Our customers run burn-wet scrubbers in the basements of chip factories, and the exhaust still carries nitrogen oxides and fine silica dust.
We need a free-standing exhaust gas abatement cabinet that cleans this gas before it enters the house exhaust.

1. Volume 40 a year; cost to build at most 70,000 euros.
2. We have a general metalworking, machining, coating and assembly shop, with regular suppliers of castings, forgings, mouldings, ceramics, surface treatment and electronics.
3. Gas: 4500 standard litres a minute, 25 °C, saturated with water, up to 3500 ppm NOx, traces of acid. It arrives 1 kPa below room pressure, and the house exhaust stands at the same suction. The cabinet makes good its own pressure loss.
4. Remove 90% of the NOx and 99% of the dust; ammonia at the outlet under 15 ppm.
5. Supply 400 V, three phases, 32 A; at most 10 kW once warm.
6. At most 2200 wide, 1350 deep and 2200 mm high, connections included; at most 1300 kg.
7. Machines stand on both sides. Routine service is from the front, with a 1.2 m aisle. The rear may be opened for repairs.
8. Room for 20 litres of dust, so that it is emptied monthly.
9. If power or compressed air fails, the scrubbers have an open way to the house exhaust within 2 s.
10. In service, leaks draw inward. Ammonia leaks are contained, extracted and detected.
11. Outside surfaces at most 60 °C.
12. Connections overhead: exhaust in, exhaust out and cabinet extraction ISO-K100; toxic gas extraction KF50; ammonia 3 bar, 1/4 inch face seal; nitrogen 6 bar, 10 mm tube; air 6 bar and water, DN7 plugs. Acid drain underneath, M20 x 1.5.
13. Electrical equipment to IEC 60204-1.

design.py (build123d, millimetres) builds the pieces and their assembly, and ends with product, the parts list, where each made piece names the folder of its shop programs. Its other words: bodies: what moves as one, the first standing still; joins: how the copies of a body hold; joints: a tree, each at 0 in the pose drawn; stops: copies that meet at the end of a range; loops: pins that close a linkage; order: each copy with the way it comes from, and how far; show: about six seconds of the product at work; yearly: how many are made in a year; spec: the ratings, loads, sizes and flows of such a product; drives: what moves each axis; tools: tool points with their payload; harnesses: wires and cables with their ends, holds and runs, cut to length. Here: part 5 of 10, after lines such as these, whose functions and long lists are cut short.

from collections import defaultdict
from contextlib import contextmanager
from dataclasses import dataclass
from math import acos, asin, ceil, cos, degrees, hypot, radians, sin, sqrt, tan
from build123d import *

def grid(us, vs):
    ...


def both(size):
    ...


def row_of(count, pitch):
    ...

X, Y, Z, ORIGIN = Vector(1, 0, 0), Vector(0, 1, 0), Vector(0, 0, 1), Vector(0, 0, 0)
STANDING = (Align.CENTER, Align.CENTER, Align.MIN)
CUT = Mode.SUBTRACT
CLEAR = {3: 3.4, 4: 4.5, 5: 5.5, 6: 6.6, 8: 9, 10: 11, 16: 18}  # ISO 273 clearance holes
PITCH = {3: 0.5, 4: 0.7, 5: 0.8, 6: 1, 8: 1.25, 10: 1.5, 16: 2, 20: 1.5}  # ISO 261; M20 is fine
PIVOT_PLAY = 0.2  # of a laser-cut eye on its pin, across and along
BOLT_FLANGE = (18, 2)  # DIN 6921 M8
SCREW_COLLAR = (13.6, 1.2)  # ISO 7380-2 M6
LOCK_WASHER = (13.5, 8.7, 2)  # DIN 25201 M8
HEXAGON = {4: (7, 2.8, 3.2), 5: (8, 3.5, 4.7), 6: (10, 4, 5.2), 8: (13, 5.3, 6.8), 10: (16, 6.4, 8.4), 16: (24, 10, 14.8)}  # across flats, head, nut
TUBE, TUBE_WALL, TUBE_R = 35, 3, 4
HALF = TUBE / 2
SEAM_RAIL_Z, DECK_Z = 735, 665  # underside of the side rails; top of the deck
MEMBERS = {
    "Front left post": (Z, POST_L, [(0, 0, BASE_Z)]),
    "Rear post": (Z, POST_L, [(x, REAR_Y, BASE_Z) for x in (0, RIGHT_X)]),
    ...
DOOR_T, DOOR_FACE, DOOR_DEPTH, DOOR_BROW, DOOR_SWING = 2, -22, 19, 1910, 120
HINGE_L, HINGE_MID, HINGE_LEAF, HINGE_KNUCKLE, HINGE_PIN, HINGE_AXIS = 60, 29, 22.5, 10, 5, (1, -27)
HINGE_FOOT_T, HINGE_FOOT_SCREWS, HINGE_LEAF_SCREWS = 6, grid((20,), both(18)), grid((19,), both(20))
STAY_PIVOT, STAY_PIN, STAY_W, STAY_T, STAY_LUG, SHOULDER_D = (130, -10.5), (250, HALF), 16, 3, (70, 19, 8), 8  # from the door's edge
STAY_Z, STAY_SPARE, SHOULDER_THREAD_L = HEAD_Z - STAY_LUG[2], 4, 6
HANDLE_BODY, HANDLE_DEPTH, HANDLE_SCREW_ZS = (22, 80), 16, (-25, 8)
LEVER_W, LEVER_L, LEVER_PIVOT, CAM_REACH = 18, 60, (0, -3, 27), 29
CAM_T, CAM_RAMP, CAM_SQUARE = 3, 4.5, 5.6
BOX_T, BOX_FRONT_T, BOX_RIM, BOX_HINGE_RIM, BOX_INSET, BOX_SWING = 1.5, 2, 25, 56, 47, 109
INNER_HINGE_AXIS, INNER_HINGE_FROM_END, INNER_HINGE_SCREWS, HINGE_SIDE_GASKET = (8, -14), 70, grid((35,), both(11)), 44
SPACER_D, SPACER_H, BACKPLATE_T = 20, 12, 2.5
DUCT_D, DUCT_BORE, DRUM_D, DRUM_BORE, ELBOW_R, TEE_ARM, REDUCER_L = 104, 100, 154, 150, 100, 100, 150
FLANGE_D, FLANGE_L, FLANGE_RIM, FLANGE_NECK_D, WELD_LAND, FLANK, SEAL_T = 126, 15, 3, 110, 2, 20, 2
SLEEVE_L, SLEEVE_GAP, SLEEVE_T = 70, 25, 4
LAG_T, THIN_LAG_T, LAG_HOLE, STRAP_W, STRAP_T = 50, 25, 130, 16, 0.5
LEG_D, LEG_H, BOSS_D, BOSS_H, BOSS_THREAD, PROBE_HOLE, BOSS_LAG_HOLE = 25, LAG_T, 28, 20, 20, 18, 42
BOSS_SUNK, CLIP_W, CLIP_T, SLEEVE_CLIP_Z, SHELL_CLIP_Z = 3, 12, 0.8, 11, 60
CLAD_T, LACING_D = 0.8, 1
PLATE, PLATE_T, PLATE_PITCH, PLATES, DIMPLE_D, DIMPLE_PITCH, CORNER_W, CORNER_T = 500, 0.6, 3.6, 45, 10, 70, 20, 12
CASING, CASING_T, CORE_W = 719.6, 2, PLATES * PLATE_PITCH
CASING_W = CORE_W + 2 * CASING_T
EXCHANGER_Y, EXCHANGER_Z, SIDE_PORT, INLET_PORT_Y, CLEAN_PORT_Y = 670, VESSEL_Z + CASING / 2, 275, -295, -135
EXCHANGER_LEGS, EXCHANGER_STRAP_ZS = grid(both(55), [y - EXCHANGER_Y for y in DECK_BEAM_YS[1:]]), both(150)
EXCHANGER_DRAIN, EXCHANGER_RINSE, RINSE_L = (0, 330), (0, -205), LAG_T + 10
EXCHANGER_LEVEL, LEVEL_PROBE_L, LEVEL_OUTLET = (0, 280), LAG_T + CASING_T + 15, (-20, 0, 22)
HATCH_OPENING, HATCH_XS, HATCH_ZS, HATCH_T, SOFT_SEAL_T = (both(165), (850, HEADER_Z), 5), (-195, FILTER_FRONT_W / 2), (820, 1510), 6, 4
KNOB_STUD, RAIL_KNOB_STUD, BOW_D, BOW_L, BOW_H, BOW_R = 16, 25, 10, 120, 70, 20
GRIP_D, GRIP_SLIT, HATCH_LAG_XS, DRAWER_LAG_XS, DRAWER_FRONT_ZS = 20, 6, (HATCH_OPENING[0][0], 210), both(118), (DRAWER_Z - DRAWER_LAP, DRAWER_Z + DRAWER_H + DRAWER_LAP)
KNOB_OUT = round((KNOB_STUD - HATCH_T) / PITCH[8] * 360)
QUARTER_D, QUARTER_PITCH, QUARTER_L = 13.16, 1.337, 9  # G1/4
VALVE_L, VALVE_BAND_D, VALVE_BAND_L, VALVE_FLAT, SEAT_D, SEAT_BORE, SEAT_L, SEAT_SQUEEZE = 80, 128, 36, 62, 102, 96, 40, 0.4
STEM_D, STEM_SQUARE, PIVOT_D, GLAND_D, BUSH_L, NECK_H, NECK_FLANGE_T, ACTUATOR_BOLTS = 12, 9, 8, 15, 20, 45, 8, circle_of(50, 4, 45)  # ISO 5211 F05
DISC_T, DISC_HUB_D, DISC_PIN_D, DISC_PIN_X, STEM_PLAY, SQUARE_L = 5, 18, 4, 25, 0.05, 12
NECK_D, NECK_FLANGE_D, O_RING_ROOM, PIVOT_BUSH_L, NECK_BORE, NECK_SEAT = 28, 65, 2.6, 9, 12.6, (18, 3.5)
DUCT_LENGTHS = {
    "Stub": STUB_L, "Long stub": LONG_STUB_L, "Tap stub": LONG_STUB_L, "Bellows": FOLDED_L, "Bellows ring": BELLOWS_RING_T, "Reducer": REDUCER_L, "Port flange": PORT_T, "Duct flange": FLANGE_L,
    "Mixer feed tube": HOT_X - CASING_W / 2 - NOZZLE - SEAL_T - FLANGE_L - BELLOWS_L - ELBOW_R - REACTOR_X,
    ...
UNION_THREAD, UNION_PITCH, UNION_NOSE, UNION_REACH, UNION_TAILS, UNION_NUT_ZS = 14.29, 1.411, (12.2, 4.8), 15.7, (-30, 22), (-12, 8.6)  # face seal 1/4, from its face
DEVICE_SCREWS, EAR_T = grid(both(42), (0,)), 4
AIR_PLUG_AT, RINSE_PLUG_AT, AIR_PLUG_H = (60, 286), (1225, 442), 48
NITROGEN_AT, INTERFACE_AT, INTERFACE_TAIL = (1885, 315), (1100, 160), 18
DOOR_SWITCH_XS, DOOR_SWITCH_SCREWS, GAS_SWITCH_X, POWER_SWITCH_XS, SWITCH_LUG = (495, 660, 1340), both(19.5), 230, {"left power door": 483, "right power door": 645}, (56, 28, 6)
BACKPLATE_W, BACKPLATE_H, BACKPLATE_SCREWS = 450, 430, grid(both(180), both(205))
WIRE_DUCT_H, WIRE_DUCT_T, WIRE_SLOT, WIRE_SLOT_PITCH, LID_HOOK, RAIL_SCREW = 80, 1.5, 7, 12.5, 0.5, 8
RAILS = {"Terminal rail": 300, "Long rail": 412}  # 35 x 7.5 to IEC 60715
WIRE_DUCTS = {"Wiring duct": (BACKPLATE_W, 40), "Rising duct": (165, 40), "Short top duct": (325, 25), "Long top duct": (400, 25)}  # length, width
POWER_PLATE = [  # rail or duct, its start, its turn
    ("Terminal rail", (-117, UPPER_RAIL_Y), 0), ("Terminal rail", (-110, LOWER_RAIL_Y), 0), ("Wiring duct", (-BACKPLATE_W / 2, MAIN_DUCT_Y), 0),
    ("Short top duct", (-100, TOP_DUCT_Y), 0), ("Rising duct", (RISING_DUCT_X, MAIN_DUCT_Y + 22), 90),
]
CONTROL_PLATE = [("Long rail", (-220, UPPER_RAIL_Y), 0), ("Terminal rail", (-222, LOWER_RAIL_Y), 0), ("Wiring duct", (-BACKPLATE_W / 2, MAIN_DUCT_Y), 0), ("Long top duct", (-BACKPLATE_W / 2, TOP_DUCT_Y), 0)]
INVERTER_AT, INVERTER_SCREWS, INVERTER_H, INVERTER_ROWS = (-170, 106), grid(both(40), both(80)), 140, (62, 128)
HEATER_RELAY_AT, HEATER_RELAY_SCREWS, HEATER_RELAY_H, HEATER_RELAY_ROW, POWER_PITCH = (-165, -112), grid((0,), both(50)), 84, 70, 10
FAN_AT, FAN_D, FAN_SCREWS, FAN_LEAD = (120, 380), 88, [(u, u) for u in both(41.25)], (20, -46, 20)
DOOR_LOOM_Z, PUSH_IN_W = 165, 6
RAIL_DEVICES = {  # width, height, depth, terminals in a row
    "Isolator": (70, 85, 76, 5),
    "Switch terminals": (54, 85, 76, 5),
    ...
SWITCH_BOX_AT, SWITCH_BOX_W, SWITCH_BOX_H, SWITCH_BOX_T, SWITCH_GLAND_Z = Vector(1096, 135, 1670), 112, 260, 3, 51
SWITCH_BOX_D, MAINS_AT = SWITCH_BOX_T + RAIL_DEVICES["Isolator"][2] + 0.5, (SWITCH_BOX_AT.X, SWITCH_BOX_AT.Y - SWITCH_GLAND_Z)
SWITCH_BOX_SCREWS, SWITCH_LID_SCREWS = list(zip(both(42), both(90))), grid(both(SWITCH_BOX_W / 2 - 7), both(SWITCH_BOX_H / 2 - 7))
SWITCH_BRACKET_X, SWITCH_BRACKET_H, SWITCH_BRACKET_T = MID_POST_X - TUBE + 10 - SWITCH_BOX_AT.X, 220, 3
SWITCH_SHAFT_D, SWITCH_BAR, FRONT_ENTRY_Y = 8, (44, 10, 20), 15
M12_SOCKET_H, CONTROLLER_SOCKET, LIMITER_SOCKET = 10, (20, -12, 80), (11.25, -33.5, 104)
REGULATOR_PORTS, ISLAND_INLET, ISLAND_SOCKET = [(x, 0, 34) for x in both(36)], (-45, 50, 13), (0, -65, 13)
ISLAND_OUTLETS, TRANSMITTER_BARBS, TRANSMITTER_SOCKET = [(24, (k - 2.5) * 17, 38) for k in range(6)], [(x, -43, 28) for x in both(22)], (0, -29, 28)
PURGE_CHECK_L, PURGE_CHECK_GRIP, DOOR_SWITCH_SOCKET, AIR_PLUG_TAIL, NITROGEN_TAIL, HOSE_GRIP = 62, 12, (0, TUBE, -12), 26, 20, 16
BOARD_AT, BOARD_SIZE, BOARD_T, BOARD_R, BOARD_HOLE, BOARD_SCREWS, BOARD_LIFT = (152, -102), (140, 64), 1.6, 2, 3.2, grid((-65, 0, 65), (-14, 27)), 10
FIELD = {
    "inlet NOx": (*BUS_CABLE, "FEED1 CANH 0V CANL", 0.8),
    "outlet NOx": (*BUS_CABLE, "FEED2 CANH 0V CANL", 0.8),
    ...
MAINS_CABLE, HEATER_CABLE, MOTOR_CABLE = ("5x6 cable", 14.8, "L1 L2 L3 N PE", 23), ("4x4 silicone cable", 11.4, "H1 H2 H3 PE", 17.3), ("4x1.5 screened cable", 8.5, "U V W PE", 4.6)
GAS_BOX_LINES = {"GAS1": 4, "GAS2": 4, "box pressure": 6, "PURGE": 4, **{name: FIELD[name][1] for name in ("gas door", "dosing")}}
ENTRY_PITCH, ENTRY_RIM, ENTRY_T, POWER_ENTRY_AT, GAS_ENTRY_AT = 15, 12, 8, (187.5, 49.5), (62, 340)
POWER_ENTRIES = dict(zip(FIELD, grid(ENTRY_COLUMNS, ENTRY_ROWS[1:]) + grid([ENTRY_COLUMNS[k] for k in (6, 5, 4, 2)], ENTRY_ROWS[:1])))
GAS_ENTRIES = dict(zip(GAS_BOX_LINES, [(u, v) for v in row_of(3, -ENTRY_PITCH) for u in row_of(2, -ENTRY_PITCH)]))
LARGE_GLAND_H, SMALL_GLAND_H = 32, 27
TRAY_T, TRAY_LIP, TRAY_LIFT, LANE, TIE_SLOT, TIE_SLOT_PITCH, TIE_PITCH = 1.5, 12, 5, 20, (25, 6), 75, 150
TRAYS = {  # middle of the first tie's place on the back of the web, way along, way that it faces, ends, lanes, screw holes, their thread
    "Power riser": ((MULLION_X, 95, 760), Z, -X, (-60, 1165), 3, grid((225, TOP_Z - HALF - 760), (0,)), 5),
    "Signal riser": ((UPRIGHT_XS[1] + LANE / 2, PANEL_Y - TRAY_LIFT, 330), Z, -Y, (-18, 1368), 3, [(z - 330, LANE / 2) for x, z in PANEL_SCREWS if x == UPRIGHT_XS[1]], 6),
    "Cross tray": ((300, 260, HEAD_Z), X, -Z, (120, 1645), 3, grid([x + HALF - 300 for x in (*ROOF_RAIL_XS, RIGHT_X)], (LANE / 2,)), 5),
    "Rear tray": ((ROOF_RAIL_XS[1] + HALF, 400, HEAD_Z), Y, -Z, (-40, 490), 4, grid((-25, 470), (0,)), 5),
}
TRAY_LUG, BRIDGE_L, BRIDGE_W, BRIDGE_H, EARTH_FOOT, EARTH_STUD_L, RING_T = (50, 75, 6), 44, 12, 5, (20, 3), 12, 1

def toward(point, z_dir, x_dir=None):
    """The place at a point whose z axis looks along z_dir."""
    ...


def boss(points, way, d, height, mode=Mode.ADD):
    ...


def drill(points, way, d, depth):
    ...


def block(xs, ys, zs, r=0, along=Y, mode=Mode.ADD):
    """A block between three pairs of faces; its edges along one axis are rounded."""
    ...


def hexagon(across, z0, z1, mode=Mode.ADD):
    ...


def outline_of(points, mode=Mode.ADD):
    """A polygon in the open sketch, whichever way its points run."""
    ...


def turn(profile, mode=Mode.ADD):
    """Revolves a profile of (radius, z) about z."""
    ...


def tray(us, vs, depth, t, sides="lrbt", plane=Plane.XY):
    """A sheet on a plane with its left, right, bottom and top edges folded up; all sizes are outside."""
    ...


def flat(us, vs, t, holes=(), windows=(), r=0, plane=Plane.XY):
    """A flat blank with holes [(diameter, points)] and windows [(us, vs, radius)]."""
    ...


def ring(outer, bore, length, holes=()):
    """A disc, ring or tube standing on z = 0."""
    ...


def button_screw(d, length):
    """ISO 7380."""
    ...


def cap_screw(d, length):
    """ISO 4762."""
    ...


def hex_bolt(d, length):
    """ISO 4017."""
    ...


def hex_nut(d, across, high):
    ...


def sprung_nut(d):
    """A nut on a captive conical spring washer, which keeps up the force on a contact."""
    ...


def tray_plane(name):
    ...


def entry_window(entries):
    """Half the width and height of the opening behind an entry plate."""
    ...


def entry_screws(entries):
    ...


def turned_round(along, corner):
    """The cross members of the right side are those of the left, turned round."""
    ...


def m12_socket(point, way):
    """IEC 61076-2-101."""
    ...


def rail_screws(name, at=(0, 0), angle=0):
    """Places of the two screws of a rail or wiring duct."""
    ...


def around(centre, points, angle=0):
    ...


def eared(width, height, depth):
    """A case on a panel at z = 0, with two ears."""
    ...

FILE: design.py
def make_air_regulator():
    with BuildPart() as piece:
        eared(50, 50, 60)
        boss([(0, -25, 34)], -Y, 38, 70)
        boss([(0, 25, 34)], Y, 32, 45)
        boss([(0, 0, 60)], Z, 40, 18)
        boss(REGULATOR_PORTS[:1], X, 16, 72)
        drill(REGULATOR_PORTS[:1], X, 8, 72)
    return piece.part


def make_valve_island():
    with BuildPart() as piece:
        eared(66, 130, 26)
        for _, y, _ in ISLAND_OUTLETS:
            block((-33, 14), (y - 7.5, y + 7.5), (26, 58))
        boss(ISLAND_OUTLETS, -Z, 11, 12)
        drill(ISLAND_OUTLETS[:3], -Z, 4, 10)
        drill(ISLAND_OUTLETS[3:], -Z, 6, 10)
        boss([ISLAND_INLET], X, 14, 12)
        drill([ISLAND_INLET], X, 8, 12)
        m12_socket(ISLAND_SOCKET, -Y)
    return piece.part


def make_pressure_transmitter():
    with BuildPart() as piece:
        eared(66, 58, 40)
        boss(TRANSMITTER_BARBS, Y, 10, 14)
        drill(TRANSMITTER_BARBS, Y, 6, 10)
        m12_socket(TRANSMITTER_SOCKET, -Y)
        block(both(20), (-4, 16), (39, 40), mode=CUT)
    return piece.part


def make_coupling_plug():
    """It is shut until a hose is coupled; its valve is not drawn"""
    with BuildPart() as piece:
        turn([(0, -AIR_PLUG_TAIL), (6, -AIR_PLUG_TAIL), (6, -20), (8, -20), (8, 0), (7.5, 0), (7.5, AIR_PLUG_H - 13), (5, AIR_PLUG_H - 12), (5, AIR_PLUG_H - 8), (7.5, AIR_PLUG_H - 7), (7.5, AIR_PLUG_H - 1.5), (6, AIR_PLUG_H), (0, AIR_PLUG_H)])
        hexagon(22, 0, 8)
        drill([(0, 0, AIR_PLUG_H)], -Z, 7, AIR_PLUG_H + AIR_PLUG_TAIL)
    return piece.part


def make_nitrogen_fitting():
    with BuildPart() as piece:
        boss([(0, 0, -NITROGEN_TAIL)], Z, 16, 2 * NITROGEN_TAIL)
        hexagon(22, 0, 8)
        drill([(0, 0, -NITROGEN_TAIL)], Z, 7.5, 2 * NITROGEN_TAIL)
        for way in (Z, -Z):
            drill([way * NITROGEN_TAIL], -way, 10, HOSE_GRIP)
    return piece.part


def make_roof_nut():
    return hex_nut(16, 22, 5)


def make_door_switch():
    with BuildPart() as piece:
        block(both(26), (8, 27), (-EAR_T, 0), 3, Z)
        block(both(13), (DOOR_FACE + DOOR_T + 4, TUBE), (-22, 0), 2)
        m12_socket(DOOR_SWITCH_SOCKET, Y)
        drill([(x, HALF, 0) for x in DOOR_SWITCH_SCREWS], -Z, CLEAR[5], EAR_T)
    return piece.part


def make_switch_lug():
    """Welded behind a box's front, level with its sill."""
    width, depth, t = SWITCH_LUG
    return flat(both(width / 2), (BOX_FRONT_T, BOX_FRONT_T + depth), t, [(5, grid(DOOR_SWITCH_SCREWS, (HALF,)))])


def make_interface_socket():
    """Leads the contacts for the scrubbers upstream through the roof."""
    with BuildPart() as piece:
        boss([ORIGIN], -Z, 16, INTERFACE_TAIL)
        hexagon(22, 0, 5)
        m12_socket(Z * 5, Z)
        m12_socket(-Z * INTERFACE_TAIL, -Z)
    return piece.part


# ---- Electrics; parts on a mounting plate lie on z = 0 with y up

def mounting_plate(parts, threads, holes=()):
    rails = [point for part in parts for point in rail_screws(*part)]
    return flat(both(BACKPLATE_W / 2 - 1), both(BACKPLATE_H / 2), -BACKPLATE_T, [(CLEAR[5], BACKPLATE_SCREWS), (5, rails + threads), *holes], r=4)


def make_power_plate():
    return mounting_plate(POWER_PLATE, around(INVERTER_AT, INVERTER_SCREWS) + around(HEATER_RELAY_AT, HEATER_RELAY_SCREWS))


def make_control_plate():
    return mounting_plate(CONTROL_PLATE, [], [(3, around(BOARD_AT, BOARD_SCREWS))])


def make_plate_spacer():
    return ring(SPACER_D, 5, SPACER_H)


def mirrored(half):
    return half + [(-u, v) for u, v in half[::-1]]


def din_rail(name):
    with BuildPart() as piece:
        with BuildSketch(Plane.YZ):
            outline_of(mirrored([(13.5, 0), (13.5, 6.5), (17.5, 6.5), (17.5, 7.5), (12.5, 7.5), (12.5, 1)]))
        extrude(amount=RAILS[name])
        drill(rail_screws(name), Z, CLEAR[5], 1)
    return piece.part


def make_terminal_rail():
    return din_rail("Terminal rail")


def make_long_rail():
    return din_rail("Long rail")


def wire_duct(name):
    """Slotted walls, with a groove for the lid."""
    length, width = WIRE_DUCTS[name]
    side, top = width / 2, WIRE_DUCT_H
    with BuildPart() as piece:
        with BuildSketch(Plane.YZ):
            outline_of(mirrored([(side, 0), (side, top - 5), (side - LID_HOOK, top - 5), (side - LID_HOOK, top - 3), (side, top - 3), (side, top), (side - WIRE_DUCT_T, top), (side - WIRE_DUCT_T, WIRE_DUCT_T)]))
        extrude(amount=length)
        with Locations(*[((k + 0.5) * WIRE_SLOT_PITCH, 0, 10) for k in range(int(length / WIRE_SLOT_PITCH))]):
            Box(WIRE_SLOT, width, top, align=STANDING, mode=CUT)
        drill(rail_screws(name), Z, CLEAR[5], WIRE_DUCT_T)
    return piece.part


def wire_duct_lid(name):
    length, width = WIRE_DUCTS[name]
    side = width / 2
    with BuildPart() as piece:
        with BuildSketch(Plane.YZ):
            outline_of(mirrored([(side, 0), (side, -3), (side - LID_HOOK, -3), (side, -5), (side + 1, -5), (side + 1, WIRE_DUCT_T)]))
        extrude(amount=length)
    return piece.part


def make_wiring_duct():
    return wire_duct("Wiring duct")


def make_wiring_duct_lid():
    return wire_duct_lid("Wiring duct")


def make_rising_duct():
    return wire_duct("Rising duct")


def make_rising_duct_lid():
    return wire_duct_lid("Rising duct")


def make_short_top_duct():
    return wire_duct("Short top duct")


def make_short_top_duct_lid():
    return wire_duct_lid("Short top duct")


def make_long_top_duct():
    return wire_duct("Long top duct")


def make_long_top_duct_lid():
    return wire_duct_lid("Long top duct")


def device_terminals(name):
    """Places of a rail device's terminals along the rail, and the height of their wire entries."""
    width, _, depth, poles = RAIL_DEVICES[name]
    return [width / 2 + x for x in row_of(poles, width / poles)], min(depth - 28, WIRE_DUCT_H - 14)


def rail_device(name, lever=False, lamps=0, dial=False, seams=False):
    """A stepped case that snaps on the rail, with a row of terminals in each shoulder: wide ones have screws, narrow ones springs."""
    width, height, depth, poles = RAIL_DEVICES[name]
    xs, entry = device_terminals(name)
    shoulder, pocket = entry + 10, min(7, width / poles - 1)
    with BuildPart() as piece:
        with BuildSketch(Plane.YZ):
            outline_of(mirrored([(17.5, 7.5), (17.5, 6.5), (16.9, 6.5), (17.5, 4.5), (height / 2, 4.5), (height / 2, shoulder), (height / 2 - 16, shoulder), (height / 2 - 16, depth)]))
        extrude(amount=width)
        with Locations(*[(x, y, shoulder) for x, y in grid(xs, both(height / 2 - 8))]):
            if pocket < PUSH_IN_W:
                Box(pocket, pocket, 8, mode=CUT)
            else:
                Cylinder(pocket / 2, 8, mode=CUT)
        with Locations(*[(x, y, entry) for x, y in grid(xs, both(height / 2))]):
            Box(pocket, 4, 9, mode=CUT)
        if seams:
            with Locations(*[((a + b) / 2, 0, depth) for a, b in zip(xs, xs[1:])]):
                Box(0.5, height, 2, mode=CUT)
        if lever:
            block((3, width - 3), (2, 10), (depth, depth + 9), 2, X)
        if lamps:
            drill([(width / 2 + x, 22, depth) for x in row_of(lamps, 6)], -Z, 3, 1)
        if dial:
            boss([(width / 2, 0, depth)], Z, 10, 2)
    return piece.part


def make_isolator():
    """Four poles and an earth terminal, in an insulated box with a post in each corner."""
    (width, _, depth, _), t = RAIL_DEVICES["Isolator"], SWITCH_BOX_T
    us, vs, body = both(SWITCH_BOX_W / 2), both(SWITCH_BOX_H / 2), rail_device("Isolator")
    with BuildPart() as piece:
        block(us, vs, (0, SWITCH_BOX_D), 6, Z)
        block(both(us[1] - t), both(vs[1] - t), (t, SWITCH_BOX_D), 6 - t, Z, CUT)
        boss(SWITCH_LID_SCREWS, Z, 12, SWITCH_BOX_D)
        block(both(us[1] - t), both(20), (t, t + 8))
        with Locations((-width / 2, 0, t)):
            add(body)
        drill([(0, 0, t + depth)], -Z, SWITCH_SHAFT_D + 0.1, depth / 2)
        drill([(u, v, SWITCH_BOX_D) for u, v in SWITCH_LID_SCREWS], -Z, 4, 12)
        drill(SWITCH_BOX_SCREWS, Z, CLEAR[5], t)
        for side in (-1, 1):
            drill([(0, side * vs[1], SWITCH_GLAND_Z)], -Y * side, 32.5, t)
    return piece.part


def make_isolator_shaft():
    """With its bar handle, drawn at 0; a padlock through the bar blocks the switch itself."""
    (length, t, high), foot = SWITCH_BAR, SWITCH_BOX_D + SWITCH_BOX_T + 1
    heel = SWITCH_BOX_T + RAIL_DEVICES["Isolator"][2] / 2
    with BuildPart() as piece:
        boss([(0, 0, heel)], Z, SWITCH_SHAFT_D, foot - heel)
        block(both(length / 2), both(t / 2), (foot, foot + high), 3, Z)
        drill([(length / 4, -t / 2, foot + high / 2)], Y, 8, t)
    return piece.part


def make_switch_box_lid():
    """Its slot passes the handle only at 0, and only without a padlock."""
    slot = (*(both(size / 2 + 0.5) for size in SWITCH_BAR[:2]), 3)
    return flat(both(SWITCH_BOX_W / 2), both(SWITCH_BOX_H / 2), SWITCH_BOX_T, [(CLEAR[4], SWITCH_LID_SCREWS)], [slot], 6)


def make_switch_bracket():
    """An angle, welded behind the hinge jamb; the origin lies under the middle of the switch's box."""
    t = SWITCH_BRACKET_T
    with BuildPart() as piece:
        tray((-SWITCH_BOX_W / 2, SWITCH_BRACKET_X), both(SWITCH_BRACKET_H / 2), SWITCH_BOX_AT.Y - TUBE + t, t, "r", Plane.XY.offset(-t))
        drill(SWITCH_BOX_SCREWS, -Z, 5, t)
    return piece.part


def make_switch_terminals():
    """The cores from the main switch enter from the front."""
    body = rail_device("Switch terminals", seams=True)
    with BuildPart() as piece:
        add(body)
        drill([(x, y, RAIL_DEVICES["Switch terminals"][2]) for x, y in grid(device_terminals("Switch terminals")[0], both(FRONT_ENTRY_Y))], -Z, 7, 2)
    return piece.part


def make_heater_breaker():
    return rail_device("Heater breaker", lever=True, seams=True)


def make_blower_breaker():
    return rail_device("Blower breaker", lever=True, seams=True)


def make_control_breaker():
    return rail_device("Control breaker", lever=True)


def make_contactor():
    return rail_device("Contactor", lamps=1)


def make_power_terminals():
    return rail_device("Power terminals", seams=True)


def make_power_supply():
    return rail_device("Power supply", lamps=1, dial=True)


def make_controller():
    case = rail_device("Controller", lamps=14)
    with BuildPart() as piece:
        add(case)
        with Locations(CONTROLLER_SOCKET):
            Box(12, 7, 26, mode=CUT)  # RJ45
    return piece.part


def make_input_module():
    return rail_device("Input module", lamps=6)


def make_output_module():
    return rail_device("Output module", lamps=6)


def make_safety_relay():
    return rail_device("Safety relay", lamps=4, dial=True)


def make_temperature_limiter():
    return rail_device("Temperature limiter", lamps=2, dial=True)


def make_signal_terminals():
    return rail_device("Signal terminals", seams=True)


def make_door_terminals():
    return rail_device("Door terminals", seams=True)


def make_inverter():
    with BuildPart() as piece:
        block(both(50), both(INVERTER_H / 2 + 18), (0, EAR_T), 4, Z)
        with Locations(*[(x, 0, 24) for x in row_of(9, 12)]):
            Box(3, INVERTER_H, 40)
        block(both(50), both(INVERTER_H / 2), (44, 150), 5)
        block(both(30), (-10, 60), (150, 156), 3, Z)
        block(both(22), (32, 52), (155, 156), mode=CUT)
        boss([(0, 10, 156)], Z, 22, 4)
        for z, poles in zip(INVERTER_ROWS, (8, 4)):
            drill([(x, -INVERTER_H / 2, z) for x in row_of(poles, POWER_PITCH)], Y, 6, 2)
        drill(INVERTER_SCREWS, Z, CLEAR[5], EAR_T)
    return piece.part


def make_heater_relay():
    half, front = HEATER_RELAY_H / 2, HEATER_RELAY_ROW + 22
    with BuildPart() as piece:
        block(both(45), both(half + 16), (0, EAR_T), 4, Z)
        with Locations(*[(x, 0, 0) for x in row_of(8, 12)]):
            Box(3, HEATER_RELAY_H, HEATER_RELAY_ROW - 10, align=STANDING)
        block(both(45), both(half), (HEATER_RELAY_ROW - 10, front), 3, Z)
        for side, poles in ((1, 6), (-1, 4)):
            drill([(x, side * half, HEATER_RELAY_ROW) for x in row_of(poles, POWER_PITCH)], -Y * side, 6, 2)
            drill([(x, side * (half - 8), front) for x in row_of(poles, POWER_PITCH)], -Z, 7, 6)
        drill(HEATER_RELAY_SCREWS, Z, CLEAR[5], EAR_T)
    return piece.part


def make_sensor_board():
    return flat(both(BOARD_SIZE[0] / 2), both(BOARD_SIZE[1] / 2), BOARD_T, [(BOARD_HOLE, BOARD_SCREWS)], r=BOARD_R)


def make_board_spacer():
    """Its split barb snaps through the board."""
    neck, top = BOARD_HOLE / 2 - 0.05, BOARD_LIFT + BOARD_T
    with BuildPart() as piece:
        hexagon(5.5, 0, BOARD_LIFT)
        boss([ORIGIN], -Z, 3, 5)
        turn([(0, BOARD_LIFT), (neck, BOARD_LIFT), (neck, top), (neck + 0.35, top), (1, top + 3), (0, top + 3)])
        block(both(0.5), both(3), (BOARD_LIFT, top + 3), mode=CUT)
    return piece.part


def fan_frame(depth):
    block(both(46), both(46), (0, depth), 5, Z)
    drill([ORIGIN], Z, FAN_D - 2, depth)
    with Locations(*[(0, y, depth - 1) for y in row_of(9, 9)]):
        Box(90, 2.5, 2)
    drill(FAN_SCREWS, Z, 4, depth)


def make_cabinet_fan():
    with BuildPart() as piece:
        fan_frame(27)
        boss([(0, 0, 3)], Z, 34, 23)
        with Locations(*[Rot(0, 0, 360 * k / 7) * Location((28, 0, 12), (35, 0, 0)) for k in range(7)]):
            Box(26, 16, 1.5)
    return piece.part


def make_cabinet_grille():
    with BuildPart() as piece:
        fan_frame(8)
    return piece.part


def gland(d, across, high, bore):
    with BuildPart() as piece:
        turn([(0, -10), (d / 2, -10), (d / 2, high - 4), (bore / 2 + 2, high), (0, high)])
        hexagon(across, 0, 5)
        hexagon(across, 9, high - 6)
        drill([(0, 0, -10)], Z, bore, high + 10)
    return piece.part


def make_large_gland():
    return gland(32, 36, LARGE_GLAND_H, MAINS_CABLE[1])


def make_large_gland_nut():
    return hex_nut(32, 41, 6)


def make_small_gland():
    return gland(20, 24, SMALL_GLAND_H, HEATER_CABLE[1])


def make_screen_gland():
    return gland(20, 24, SMALL_GLAND_H, MOTOR_CABLE[1])


def make_network_gland():
    return gland(20, 24, SMALL_GLAND_H, FIELD["network"][1])


def make_small_gland_nut():
    return hex_nut(20, 26, 6)


def entry_plate(entries, bores):
    """A frame with a rubber membrane, which is pierced for each cable and closes round it."""
    us, vs = (both(half + ENTRY_RIM) for half in entry_window(entries))
    return flat(us, vs, ENTRY_T, [(4, entry_screws(entries)), *((d, [point]) for d, point in zip(bores, entries.values()))], r=5)


def make_cabinet_entry_plate():
    return entry_plate(POWER_ENTRIES, [cable[1] for cable in FIELD.values()])


def make_gas_box_entry_plate():
    return entry_plate(GAS_ENTRIES, GAS_BOX_LINES.values())


def cable_tray(name):
    """A shallow channel; ties go through the slots on both sides of a lane."""
    *_, (start, end), lanes, screws, screw_d = TRAYS[name]
    stations = range(0, end - TIE_SLOT[0] // 2 - 4, TIE_SLOT_PITCH)
    slots = [(u, v) for u, v in grid(stations, row_of(lanes + 1, LANE)) if all(abs(u - a) >= 20 or abs(v - b) >= 10 for a, b in screws)]
    with BuildPart() as piece:
        tray((start, end), both((lanes + 1) * LANE / 2 + 2), TRAY_LIP, TRAY_T, "bt")
        with BuildSketch():
            with Locations(*slots):
                Rectangle(*TIE_SLOT)
            with Locations(*screws):
                Circle(CLEAR[screw_d] / 2)
        extrude(amount=TRAY_T, mode=CUT)
    return piece.part


def make_power_riser():
    return cable_tray("Power riser")


def make_signal_riser():
    return cable_tray("Signal riser")


def make_cross_tray():
    return cable_tray("Cross tray")


def make_rear_tray():
    return cable_tray("Rear tray")


def make_tray_lug():
    width, length, t = TRAY_LUG
    reach = tray_plane("Power riser").origin.Y - TUBE
    return flat((-reach, length - reach), both(width / 2), t, [(5, [(0, 0)])])


def make_tray_spacer():
    return ring(12, CLEAR[6], TRAY_LIFT)


def make_tie_bridge():
    with BuildPart() as piece:
        with BuildSketch(Plane.XZ):
            outline_of(mirrored([(5, BRIDGE_H - TRAY_T), (8, 0), (BRIDGE_L / 2, 0), (BRIDGE_L / 2, TRAY_T), (8.7, TRAY_T), (5.7, BRIDGE_H)]))
        extrude(amount=BRIDGE_W / 2, both=True)
    return piece.part


def make_earth_stud():
    foot, t = EARTH_FOOT
    with BuildPart() as piece:
        turn([(0, 0), (foot / 2, 0), (foot / 2, t), (3, t), (3, EARTH_STUD_L), (0, EARTH_STUD_L)])
    return piece.part


# ---- Standard fasteners

def make_screw_m4x8():
    return button_screw(4, 8)


def make_screw_m5x6():
    return button_screw(5, 6)


def make_screw_m5x10():
    return button_screw(5, 10)


def make_screw_m6x12():
    d, t = SCREW_COLLAR
    screw = button_screw(6, 12)
    with BuildPart() as piece:
        add(screw)
        boss([ORIGIN], Z, d, t)
    return piece.part


def make_bolt_m16x20():
    return hex_bolt(16, 20)


def make_nut_m16():
    return hex_nut(16, HEXAGON[16][0], HEXAGON[16][2])


def make_screw_m4x12():
    return cap_screw(4, 12)


def make_screw_m5x40():
    return cap_screw(5, 40)


def make_bolt_m6x16():
    return hex_bolt(6, 16)


def make_bolt_m8x16():
    return hex_bolt(8, 16)


def make_bolt_m8x20():
    return hex_bolt(8, 20)


def make_bolt_m8x25():
    return hex_bolt(8, 25)


def make_bolt_m8x50():
    d, t = BOLT_FLANGE
    with BuildPart() as piece:
        with Locations(Z * t):
            add(hex_bolt(8, 50 + t))
        boss([ORIGIN], Z, d, t)
    return piece.part


def make_bolt_m8x70():
    return hex_bolt(8, 70)


def make_bolt_m10x20():
    return hex_bolt(10, 20)


def make_lock_washer():
    return ring(*LOCK_WASHER)


def make_nut_m4():
    return sprung_nut(4)


def make_nut_m6():
    return sprung_nut(6)


def make_nut_m8():
    return hex_nut(8, HEXAGON[8][0], HEXAGON[8][2])


# ---- Laying out: each call places copies and notes their step of assembly, their joins and their body

places, bodies = defaultdict(list), defaultdict(list, frame=[])
order, joins, joints, loops, stops, drives = [], [], [], [], [], []
benches = [(order, Location(), "frame")]


def copies(name, piece):
    return [place * piece for place in places[name]]

def spot(point):
    """A point of the open sub-assembly, in the product's frame."""
    return [round(v, 3) for v in (benches[-1][1] * Location(Vector(point))).position]


def heading(way):
    return [round(v, 5) + 0 for v in (benches[-1][1] * Location(Vector(way))).position - benches[-1][1].position]


def copy_of(name, place=ORIGIN, body=None):
    places[name].append(benches[-1][1] * (place if isinstance(place, Location) else Location(Vector(place))))
    copy = f"{name}-{len(places[name])}"
    bodies[body or benches[-1][2]].append(copy)
    return copy


def step(names, way=None, travel=60, path=None, **more):
    way_in = {"path": [heading(move) for move in path]} if path else {"from": heading(way), "travel": travel} if way else {}
    benches[-1][0].append({"put": list(names), **way_in, **more})


def join(kind, copy, *others):
    joins.extend([copy, other, kind] for other in others)


def fit(name, place=ORIGIN, way=None, travel=60, body=None, more=None, **held):
    """One copy in a step of its own; weld=, glue=, clamp= and the like name what it is joined to."""
    copy = copy_of(name, place, body)
    step([copy], way, travel, **(more or {}))
    for kind, others in held.items():
        join(kind, copy, *([others] if isinstance(others, str) else others))
    return copy


def fit_unit(parts, place, way, travel=60):
    """The parts {piece: body} of one bought unit, in one step."""
    names = [copy_of(name, place, body) for name, body in parts.items()]
    step(names, way, travel)
    return names


def fasten(name, points, out, travel=25, path=None, singly=False):
    """Screws or nuts that bear on the points, and come from out; singly, if each is brought in from another side."""
    names = [copy_of(name, toward(point, out)) for point in points]
    for batch in [[name] for name in names] if singly else [names]:
        step(batch, out, travel, path)
    return names


def joint(name, kind, at, axis, span=None, on=None, **more):
    """A joint that moves the body of the same name."""
    joints.append({"name": name, "type": kind, "on": on or benches[-1][2], "moves": name, "at": spot(at), "axis": heading(axis), **({"range": list(span)} if span else {}), **more})


@contextmanager
def bench(name=None, place=ORIGIN, way=None, travel=60, body=None, **more):
    """A frame of its own; with a name, a sub-assembly that is built aside and then goes in whole."""
    steps, base, outer_body = benches[-1]
    benches.append(([] if name else steps, base * (place if isinstance(place, Location) else Location(Vector(place))), body or outer_body))
    yield
    own = benches.pop()[0]
    if name:
        steps.append({"group": name, "steps": own})
        step(["@" + name], way, travel, **more)


def thread(d, a, b, male=False, pitch=None):
    return {"male": male, "d": d, "pitch": pitch or PITCH[d], "from": list(a), "to": list(b)}


def tapped(d, points, way, depth):
    return [thread(d, Vector(point), Vector(point) + way * depth) for point in points]


def made(folder, stuff, **more):
    return {"folder": folder, "material": stuff[0], "finish": stuff[1], **more}


def bought(name, finish=None, material=None, grams=None, **more):
    return {"bought": name, **{key: value for key, value in dict(finish=finish, material=material, grams=grams).items() if value}, **more}


WHITE, BRIGHT, V4A = "#eeeeec paint", "stainless steel", "stainless steel 316L"
TUBING, SHEET, WETTED = ("mild steel S235", WHITE), ("steel DC01", WHITE), (V4A, BRIGHT)
GALVANISED, FIBRE, LINKS = ("galvanised steel DX51D", "zinc steel"), ("ceramic fibre board", "#d9d4c5 plastic"), ("copper", "nickel")
# The boards are sealed in aluminised glass cloth (not drawn) and bedded in dabs of 300 C silicone, which gives as the steel grows
LAGGING, CLADDING = ("ceramic fibre board", "aluminium"), ("stainless steel 304", BRIGHT)


def weld_member(name, way=None):
    """The next copy of a frame member, MAG-welded to each member that it meets."""
    along, length, corners = MEMBERS[name]
    low, size = Vector(corners[len(places[name])]), Vector(TUBE, TUBE, TUBE) + along * (length - TUBE)
    meets = members_at(low, low + size)
    frame_boxes[fit(name, Location(low + size / 2, (0, 0, 180 * turned_round(along, low))), way, weld=meets)] = (low, low + size)


def members_at(low, high):
    """The members in place that share a face with a box."""
    def laps(box):
        return sorted(min(b, d) - max(a, c) for a, b, c, d in zip(low, high, *box))
    return [copy for copy, box in frame_boxes.items() if laps(box)[0] > -0.01 and laps(box)[1] > 5]


DOOR_WAY = [X * 12, -Y * 100]  # a small door's cams go in sideways, behind the rim
SILL_WAY = [-Z * 25, -Y * 60]


def opened(name):
    return {f"{name} lever": 90, f"{name} cam": 90, f"{name} door": DOOR_SWING}


def fit_lock(name, point, rise=1):
    """A quarter-turn lock in the door that lies on the bench; its cam points left, and turns up (1) or down (-1)."""
    x, z = point
    housing, insert = fit_unit({"Lock housing": None, "Lock insert": name}, toward((x, 0, z), -Y), -Y)
    fasten("Ring nut", [(x, DOOR_T, z)], Y, 40)
    fit("Latch cam", toward((x, BOX_FRONT_T - DOOR_FACE, z), -Z, -X), Y, 10, name)
    with bench(body=name):
        fasten("Screw M4x8", [(x, BOX_FRONT_T - DOOR_FACE + CAM_T, z)], Y)
    joint(name, "hinge", (x, 0, z), Y * rise, (0, 90), holds_by=[housing, insert])


def fit_inner_hinges(name, door, x, side, height, on, after):
    """Two inside hinges on the door that lies on the bench; side is 1 if they are at its left edge."""
    for z in (INNER_HINGE_FROM_END, height - INNER_HINGE_FROM_END):
        arm, eye = fit_unit({"Inner hinge arm": on, "Inner hinge eye": None}, toward((x, -DOOR_FACE, z), Z * side, X * side), Y)
        join("weld", eye, door)
    joint(name, "hinge", (x + side * INNER_HINGE_AXIS[0], INNER_HINGE_AXIS[1] - DOOR_FACE, height / 2), -Z * side, (0, BOX_SWING), on, after=after, holds_by="hand")
    stops.append({"joint": name, "at": BOX_SWING, "between": [door, arm]})


def dress_door(name, door, sheet, side):
    """Gasket, hinges and handle on the large door that lies on the bench; side is 1 if it is hinged at its left edge."""
    edge = door["xs"][side < 0]
    fit(f"{name.capitalize()} door gasket", (door["xs"][0], DOOR_FACE, door["z"]), Y, glue=sheet)
    for z in door["hinges"]:
        fit_unit({"Hinge frame leaf": "frame", "Hinge door leaf": None}, toward((edge, 0, z), Z * side, X * side), -X * side)
    fasten("Screw M5x6", [(edge + side * u, DOOR_FACE + DOOR_T, z + v) for z in door["hinges"] for u, v in HINGE_LEAF_SCREWS], Y, path=[Y * 8, X * side * 30])
    joint(f"{name} door", "hinge", (edge + side * HINGE_AXIS[0], HINGE_AXIS[1], door["hinges"][0]), -Z * side, (0, DOOR_SWING), "frame", after={f"{name} lever": 90, f"{name} cam": 90}, holds_by="hand")
    with bench(place=(door["handle"][0], DOOR_FACE, door["handle"][1])):
        housing, shaft, lever = fit_unit({"Handle housing": None, "Handle shaft": f"{name} cam", "Handle lever": f"{name} lever"}, ORIGIN, -Y, 80)
        fit("Handle bracket", ORIGIN, Y)
        fasten("Screw M4x8", [(0, HANDLE_DEPTH + BOX_T, z) for z in HANDLE_SCREW_ZS], Y)
        joint(f"{name} cam", "hinge", LEVER_PIVOT, Y * side, (0, 90), after={f"{name} lever": 90}, holds_by=[housing, shaft])
        joint(f"{name} lever", "hinge", LEVER_PIVOT, -X, (0, 90), f"{name} cam", holds_by=[shaft, lever])


def fit_stay(name, door, sheet, side):
    """The stay on the large door that lies on the bench. Returns it, and the place of its pin under the top rail."""
    pivot, pin = (Vector(door["xs"][side < 0] + side * u, y, STAY_Z) for u, y in (STAY_PIVOT, STAY_PIN))
    along, stay = (pin - pivot).normalized(), f"{name} stay"
    fit("Stay lug", pivot, -Z, weld=sheet)
    bar = fit("Door stay", toward(pivot - Z * (STAY_T + PIVOT_PLAY / 2), Z, along), -Z, 30, stay)
    fasten("Shoulder screw", [pivot], -Z)
    joint(stay, "hinge", pivot, Z)
    loops.append({"between": [stay, "frame"], "type": "slot", "at": spot(pin), "axis": list(Z), "along": heading(along)})
    return bar, pin


EXPANSION_JOINT = ("Bellows ring", "Bellows", "Bellows ring")
QUARTER_THREAD = [thread(QUARTER_D, ORIGIN, -Z * QUARTER_L, True, QUARTER_PITCH)]
PLUG_THREAD = [thread(BOSS_THREAD, ORIGIN, (0, 0, -12), True, PITCH[BOSS_THREAD])]
UNION_MALE = [thread(UNION_THREAD, -Z * UNION_NOSE[1], -Z * UNION_REACH, True, UNION_PITCH)]


def duct_run(last, point, way, *parts):
    """TIG-welds parts end to end, from a point on the copy last; an elbow or tee comes with the way that it turns."""
    point = Vector(point)
    for part in parts:
        name, side = (part, None) if isinstance(part, str) else part
        last = fit(name, toward(point, way, side), way, weld=last)
        if name == "Elbow":
            point, way = point + (way + side) * ELBOW_R, side
        else:
            point += way * DUCT_LENGTHS.get(name, 2 * TEE_ARM)
    return last


def couple(a, b, lug):
    """A V-band round the flange a and its neighbour b; its bolt lies toward lug."""
    place = place_of(a) * Pos(0, 0, FLANGE_L + SEAL_T / 2)
    fit("V-band clamp", toward(place.position, Plane(place).z_dir, lug), more={"in_place": "opened"}, clamp=[a, b])


def seal_on(flange):
    """The gasket on a flange's face."""
    place = benches[-1][1].inverse() * place_of(flange) * Pos(0, 0, FLANGE_L)
    fit("Duct gasket", place, Plane(place).z_dir, 10)


def pack(stubs, name="Packing"):
    """Rope round each of the stubs where it passes a board, bedded in silicone."""
    for stub in stubs:
        fit(name, benches[-1][1].inverse() * place_of(stub), more={"in_place": "wound"}, glue=stub)


def last_stubs(count):
    return [f"Stub-{len(places['Stub']) - k}" for k in range(count)]


def fit_clad_board(name, y, t, **held):
    """A board in its cladding, on a face at y that looks forward. Returns the cladding."""
    with bench(f"{name.lower()} lagging", (0, y, 0), -Y, 120):
        board = fit(f"{name} board", **held)
        sheet = fit(f"{name} cladding", (0, -t - CLAD_T, 0), -Y, glue=board)
    return sheet


def lace(place, shells):
    fit("Lacing wire", place, more={"in_place": "tied"}, tie=shells)


def clip_shells(place, shells):
    fit("Link shell clip", place, more={"in_place": "opened"}, clamp=shells)


def cover_link(middle, way, paths=([Y * 200], [-Y * 120, Z * 1300])):
    """Two half shells and a clip on a link; way leads from its bellows to its flanges."""
    shells = [fit("Link shell", toward(middle, way, path[0].cross(way)), more={"path": path}) for path in paths]
    clip_shells(toward(middle, X, -Y), shells)


def fit_sleeve(point, way, *tubes):
    """A sleeve stretched over two tubes, with its clips; the first ends at the point."""
    with bench(place=toward(Vector(point) + way * SLEEVE_GAP / 2, way, Y if way.Z else X)):
        sleeve = fit("Sleeve", (0, 0, -SLEEVE_L / 2), Z, press=tubes)
        for z in both(SLEEVE_L / 2 - SLEEVE_CLIP_Z):
            fit("Hose clip", (0, 0, z), Z, 80, clamp=sleeve)


def fit_valve(name, place, shut, way):
    """Drawn as air holds it in service; without air its spring turns it to 90."""
    with bench(name, place, way, 500):
        body = fit("Valve body")
        with bench(place=toward(ORIGIN, X, Z)):
            fit("Valve neck", (0, 0, VALVE_FLAT), Z, weld=body)
            fit("Pivot bush", (0, 0, -SEAT_D / 2 - PIVOT_BUSH_L), Z, 30)
            fit("Stem O-ring", (0, 0, VALVE_FLAT + NECK_H - BUSH_L - O_RING_ROOM / 2), Z)
            fit("Stem bush", (0, 0, VALVE_FLAT + NECK_H - BUSH_L), Z)
        fit("Valve seat", ORIGIN, Z, 80, glue=body)
        disc = fit("Valve disc", Rot(0 if shut else 90, 0, 0), Z, 100, name)
        with bench(place=toward(ORIGIN, X, Z)):
            with bench(place=Rot(0, 0, 0 if shut else 90), body=name):
                fit("Valve stem", ORIGIN, Z, 200)
                fit("Disc pin", toward((-DISC_HUB_D / 2, 0, DISC_PIN_X), X), more={"path": [X * 20, (X if shut else Y) * 60]}, weld=disc)
            actuator = fit_unit({"Actuator case": None, "Actuator pinion": name}, (0, 0, VALVE_FLAT + NECK_H), Z)
            fasten("Bolt M6x16", [(x, y, VALVE_FLAT + NECK_H - NECK_FLANGE_T) for x, y in ACTUATOR_BOLTS], -Z, 18, singly=True)
        joint(name, "hinge", ORIGIN, X, (0, 90))
        drives.append({"joint": name, "by": actuator, "rated": 12, "peak": 18, "speed": 90, "brake": False})
    return body


def bolt_down(legs, deck):
    """Through the deck's beams into a vessel's legs; tightened to 12 N m, half of what dents the tube."""
    fasten("Bolt M8x50", [(x, y, deck - TUBE) for x, y in legs], -Z, 60)


def fit_handle(cover, plate, place):
    """The bow handle of a cover of the filter, then the cover's lagging and the grip."""
    handle = fit("Bow handle", place, -Y, weld=plate)
    fit_clad_board(cover, place.position.Y, THIN_LAG_T, glue=plate)
    fit("Bow grip", place * toward((BOW_R - BOW_L / 2, 0, BOW_H), X, Y), Plane(place).y_dir, GRIP_D, glue=handle)


def knobs_out(cover, points):
    return {f"{cover} knob {k + 1}": KNOB_OUT for k in range(len(points))}


def fit_knobs(cover, points, seat):
    """The star knobs that draw a cover of the filter onto its gasket. Returns their joints' values when they are out."""
    undone = knobs_out(cover, points)
    for name, (x, z) in zip(undone, points):
        fit("Star knob", toward((x, seat - HATCH_T, z), -Y), -Y, body=name)
        joint(name, "screw", (x, seat, z), -Y, (0, KNOB_OUT), pitch=PITCH[8], comes_out=True)
    return undone


def fit_exchanger(name, x, hot, **way_in):
    """Returns its flanges by their places: top, floor, left (front, rear) and right."""
    flanges, half, edge = {}, CORE_W / 2, CASING / 2
    right_turn = Y if hot else -Z
    with bench(name, (x, EXCHANGER_Y, EXCHANGER_Z), **way_in):
        with bench(place=toward((-half, 0, 0), X, Y)):
            plates = [fit("Exchanger end plate", Rot(0, 0, 45))]
            for k in range(1, PLATES):
                plates.append(fit("Exchanger plate", Location((0, 0, k * PLATE_PITCH), (0, 0, 45 + 90 * (k % 2))), Z, 10, weld=plates[-1]))
            corners = [fit("Core corner", Rot(0, 0, 45 + 90 * k) * Pos(PLATE / 2, PLATE / 2), way, 30, weld=plates) for k, way in enumerate((Y, -X, -Y, X))]
        left = fit("Casing hot side" if hot else "Casing side", toward((-half - CASING_T, 0, 0), X, Y), -X, weld=[plates[0], *corners])
        ends = [fit("Casing end", toward(out * (edge - CASING_T), out), out, weld=[left, corner]) for out, corner in zip((-Y, Y), corners[1::2])]
        floor = fit("Casing floor" if hot else "Casing drain floor", (0, 0, -edge), -Z, weld=[left, *ends, corners[2]])
        lid = fit("Casing lid" if hot else "Casing port wall", (0, 0, edge - CASING_T), Z, weld=[left, *ends, corners[0]])
        with bench(place=toward((half, 0, 0), X, Y)):
            cover, rim, ported = fit("Core cover", Rot(0, 0, 45), Z, weld=[plates[-1], *corners]), (lid, ends[0], floor, ends[1]), 0 if hot else 3
            chambers = [fit("Chamber port plate" if k == ported else "Chamber plate", Rot(0, 0, 90 * k), Z, weld=[cover, rim[k - 1], rim[k]]) for k in range(4)]
        right = chambers[ported]
        for u, v in EXCHANGER_LEGS:
            fit("Leg", (u, v, -edge - LEG_H), -Z, weld=floor)
        fit("Lifting lug", (0, 0, edge), Z, weld=lid)  # over the upper corner bar, which carries the load to the core
        flanges["top"] = duct_run(lid, (0, CLEAN_PORT_Y if hot else INLET_PORT_Y, edge), Z, "Stub", "Duct flange")
        flanges["right"] = duct_run(right, (CASING_W / 2, SIDE_PORT, SIDE_PORT if hot else -SIDE_PORT), X, "Stub", "Duct flange")
        if hot:
            for key, y in zip(("front", "rear"), both(SIDE_PORT)):
                flanges[key] = duct_run(left, (-CASING_W / 2, y, -SIDE_PORT), -X, "Stub", "Duct flange")
        else:
            flanges["left"] = duct_run(left, (-CASING_W / 2, SIDE_PORT, SIDE_PORT), -X, "Stub", *EXPANSION_JOINT, "Duct flange")
            flanges["floor"] = duct_run(floor, (0, INLET_PORT_Y, -edge), -Z, "Stub", "Duct flange")
            for point in (EXCHANGER_DRAIN, EXCHANGER_LEVEL):
                fit("Long socket", toward((*point, -edge), -Z), -Z, weld=floor)
            fit("Long socket", (*EXCHANGER_RINSE, edge), Z, weld=lid)
        fit("Hot floor board" if hot else "Cold floor board", (0, 0, -edge - LAG_T), -Z, 100, glue=floor)  # silicone
        fit("Hot top board" if hot else "Cold top board", (0, 0, edge), Z, 100, glue=lid)
        boards = [fit("Casing end board", toward(out * edge, out), out, glue=end) for out, end in zip((-Y, Y), ends)]
        boards.append(fit("Casing hot side board" if hot else "Casing side board", toward((-CASING_W / 2 - LAG_T, 0, 0), X, Y), -X, 160, glue=left))
        boards.append(fit("Casing side board", toward((CASING_W / 2, 0, 0), X, right_turn), X, 100, glue=cover))
        pack(last_stubs(len(flanges)))
        for z in EXCHANGER_STRAP_ZS:
            fit("Casing strap", (0, 0, z), more={"in_place": "wound"}, tie=boards[2:])
        seal_on(flanges["front" if hot else "left"])
        if not hot:
            fit("Rinse nozzle", (*EXCHANGER_RINSE, edge + LAG_T), Z, RINSE_L + 2)
            fit("Hose elbow", toward((*EXCHANGER_DRAIN, -edge - LAG_T), -Z, -X), -Z, 20)
            fit("Level switch", toward((*EXCHANGER_LEVEL, -edge - LAG_T), -Z), -Z, LEVEL_PROBE_L + 2)
    bolt_down(around((x, EXCHANGER_Y), EXCHANGER_LEGS), DECK_Z)
    return flanges


def fit_rail(name, at, angle, *devices, spare=0):
    """A rail or duct on the mounting plate that lies on the bench, with its devices from left to right after a spare length."""
    rail, x = fit(name, Location((*at, 0), angle), Z), at[0] + 2 * RAIL_SCREW + spare
    fasten("Screw M5x10", [(u, v, 1 if devices else WIRE_DUCT_T) for u, v in rail_screws(name, at, angle)], Z)
    for device in devices:
        fit(device, (x, at[1]), Z, snap=rail)
        x += RAIL_DEVICES[device][0] + 1
    return rail


def fit_gland(name, point, out, t, nut_path=None):
    (copy,) = fasten(name, [point], out, 70)
    fasten("Large gland nut" if name == "Large gland" else "Small gland nut", [Vector(point) - out * t], -out, 30, nut_path)
    return copy


def fit_entry_plate(name, point, entries):
    """On the outside of a box's right wall."""
    with bench(place=toward(point, X)):
        fit(name, ORIGIN, Z, 20)
        fasten("Screw M4x8", [(u, v, -BOX_T) for u, v in entry_screws(entries)], -Z, path=[-Z * 40, Y * 30, -X * 250])


ties, studs, glands, switches = defaultdict(list), {}, {}, {}


def on_sill(x):
    return toward((x, 0, BOX_RIM), -Z, -X)


def fit_door_switch(key, place, path=None):
    with bench(place=place):
        switches[key] = fit("Door switch", ORIGIN, -Y)
        fasten("Screw M5x10", [(u, HALF, -EAR_T) for u in DOOR_SWITCH_SCREWS], -Z, path=path)


def weld_bridge(key, on, point, out, along):
    bridge = fit("Tie bridge", toward(point, out, along), out, 30, weld=on)  # spot welds
    ties[key].append(tie(bridge, Z * BRIDGE_H, X))


def weld_stud(key, on, point, out, wire_way):
    studs[key] = fit("Earth stud", toward(point, out, wire_way), out, 30, weld=on)  # stud-welded


def member_under(point):
    """The frame member on whose face a point lies."""
    return [copy for copy, box in frame_boxes.items() if all(a <= v <= b for v, a, b in zip(point, *box))]
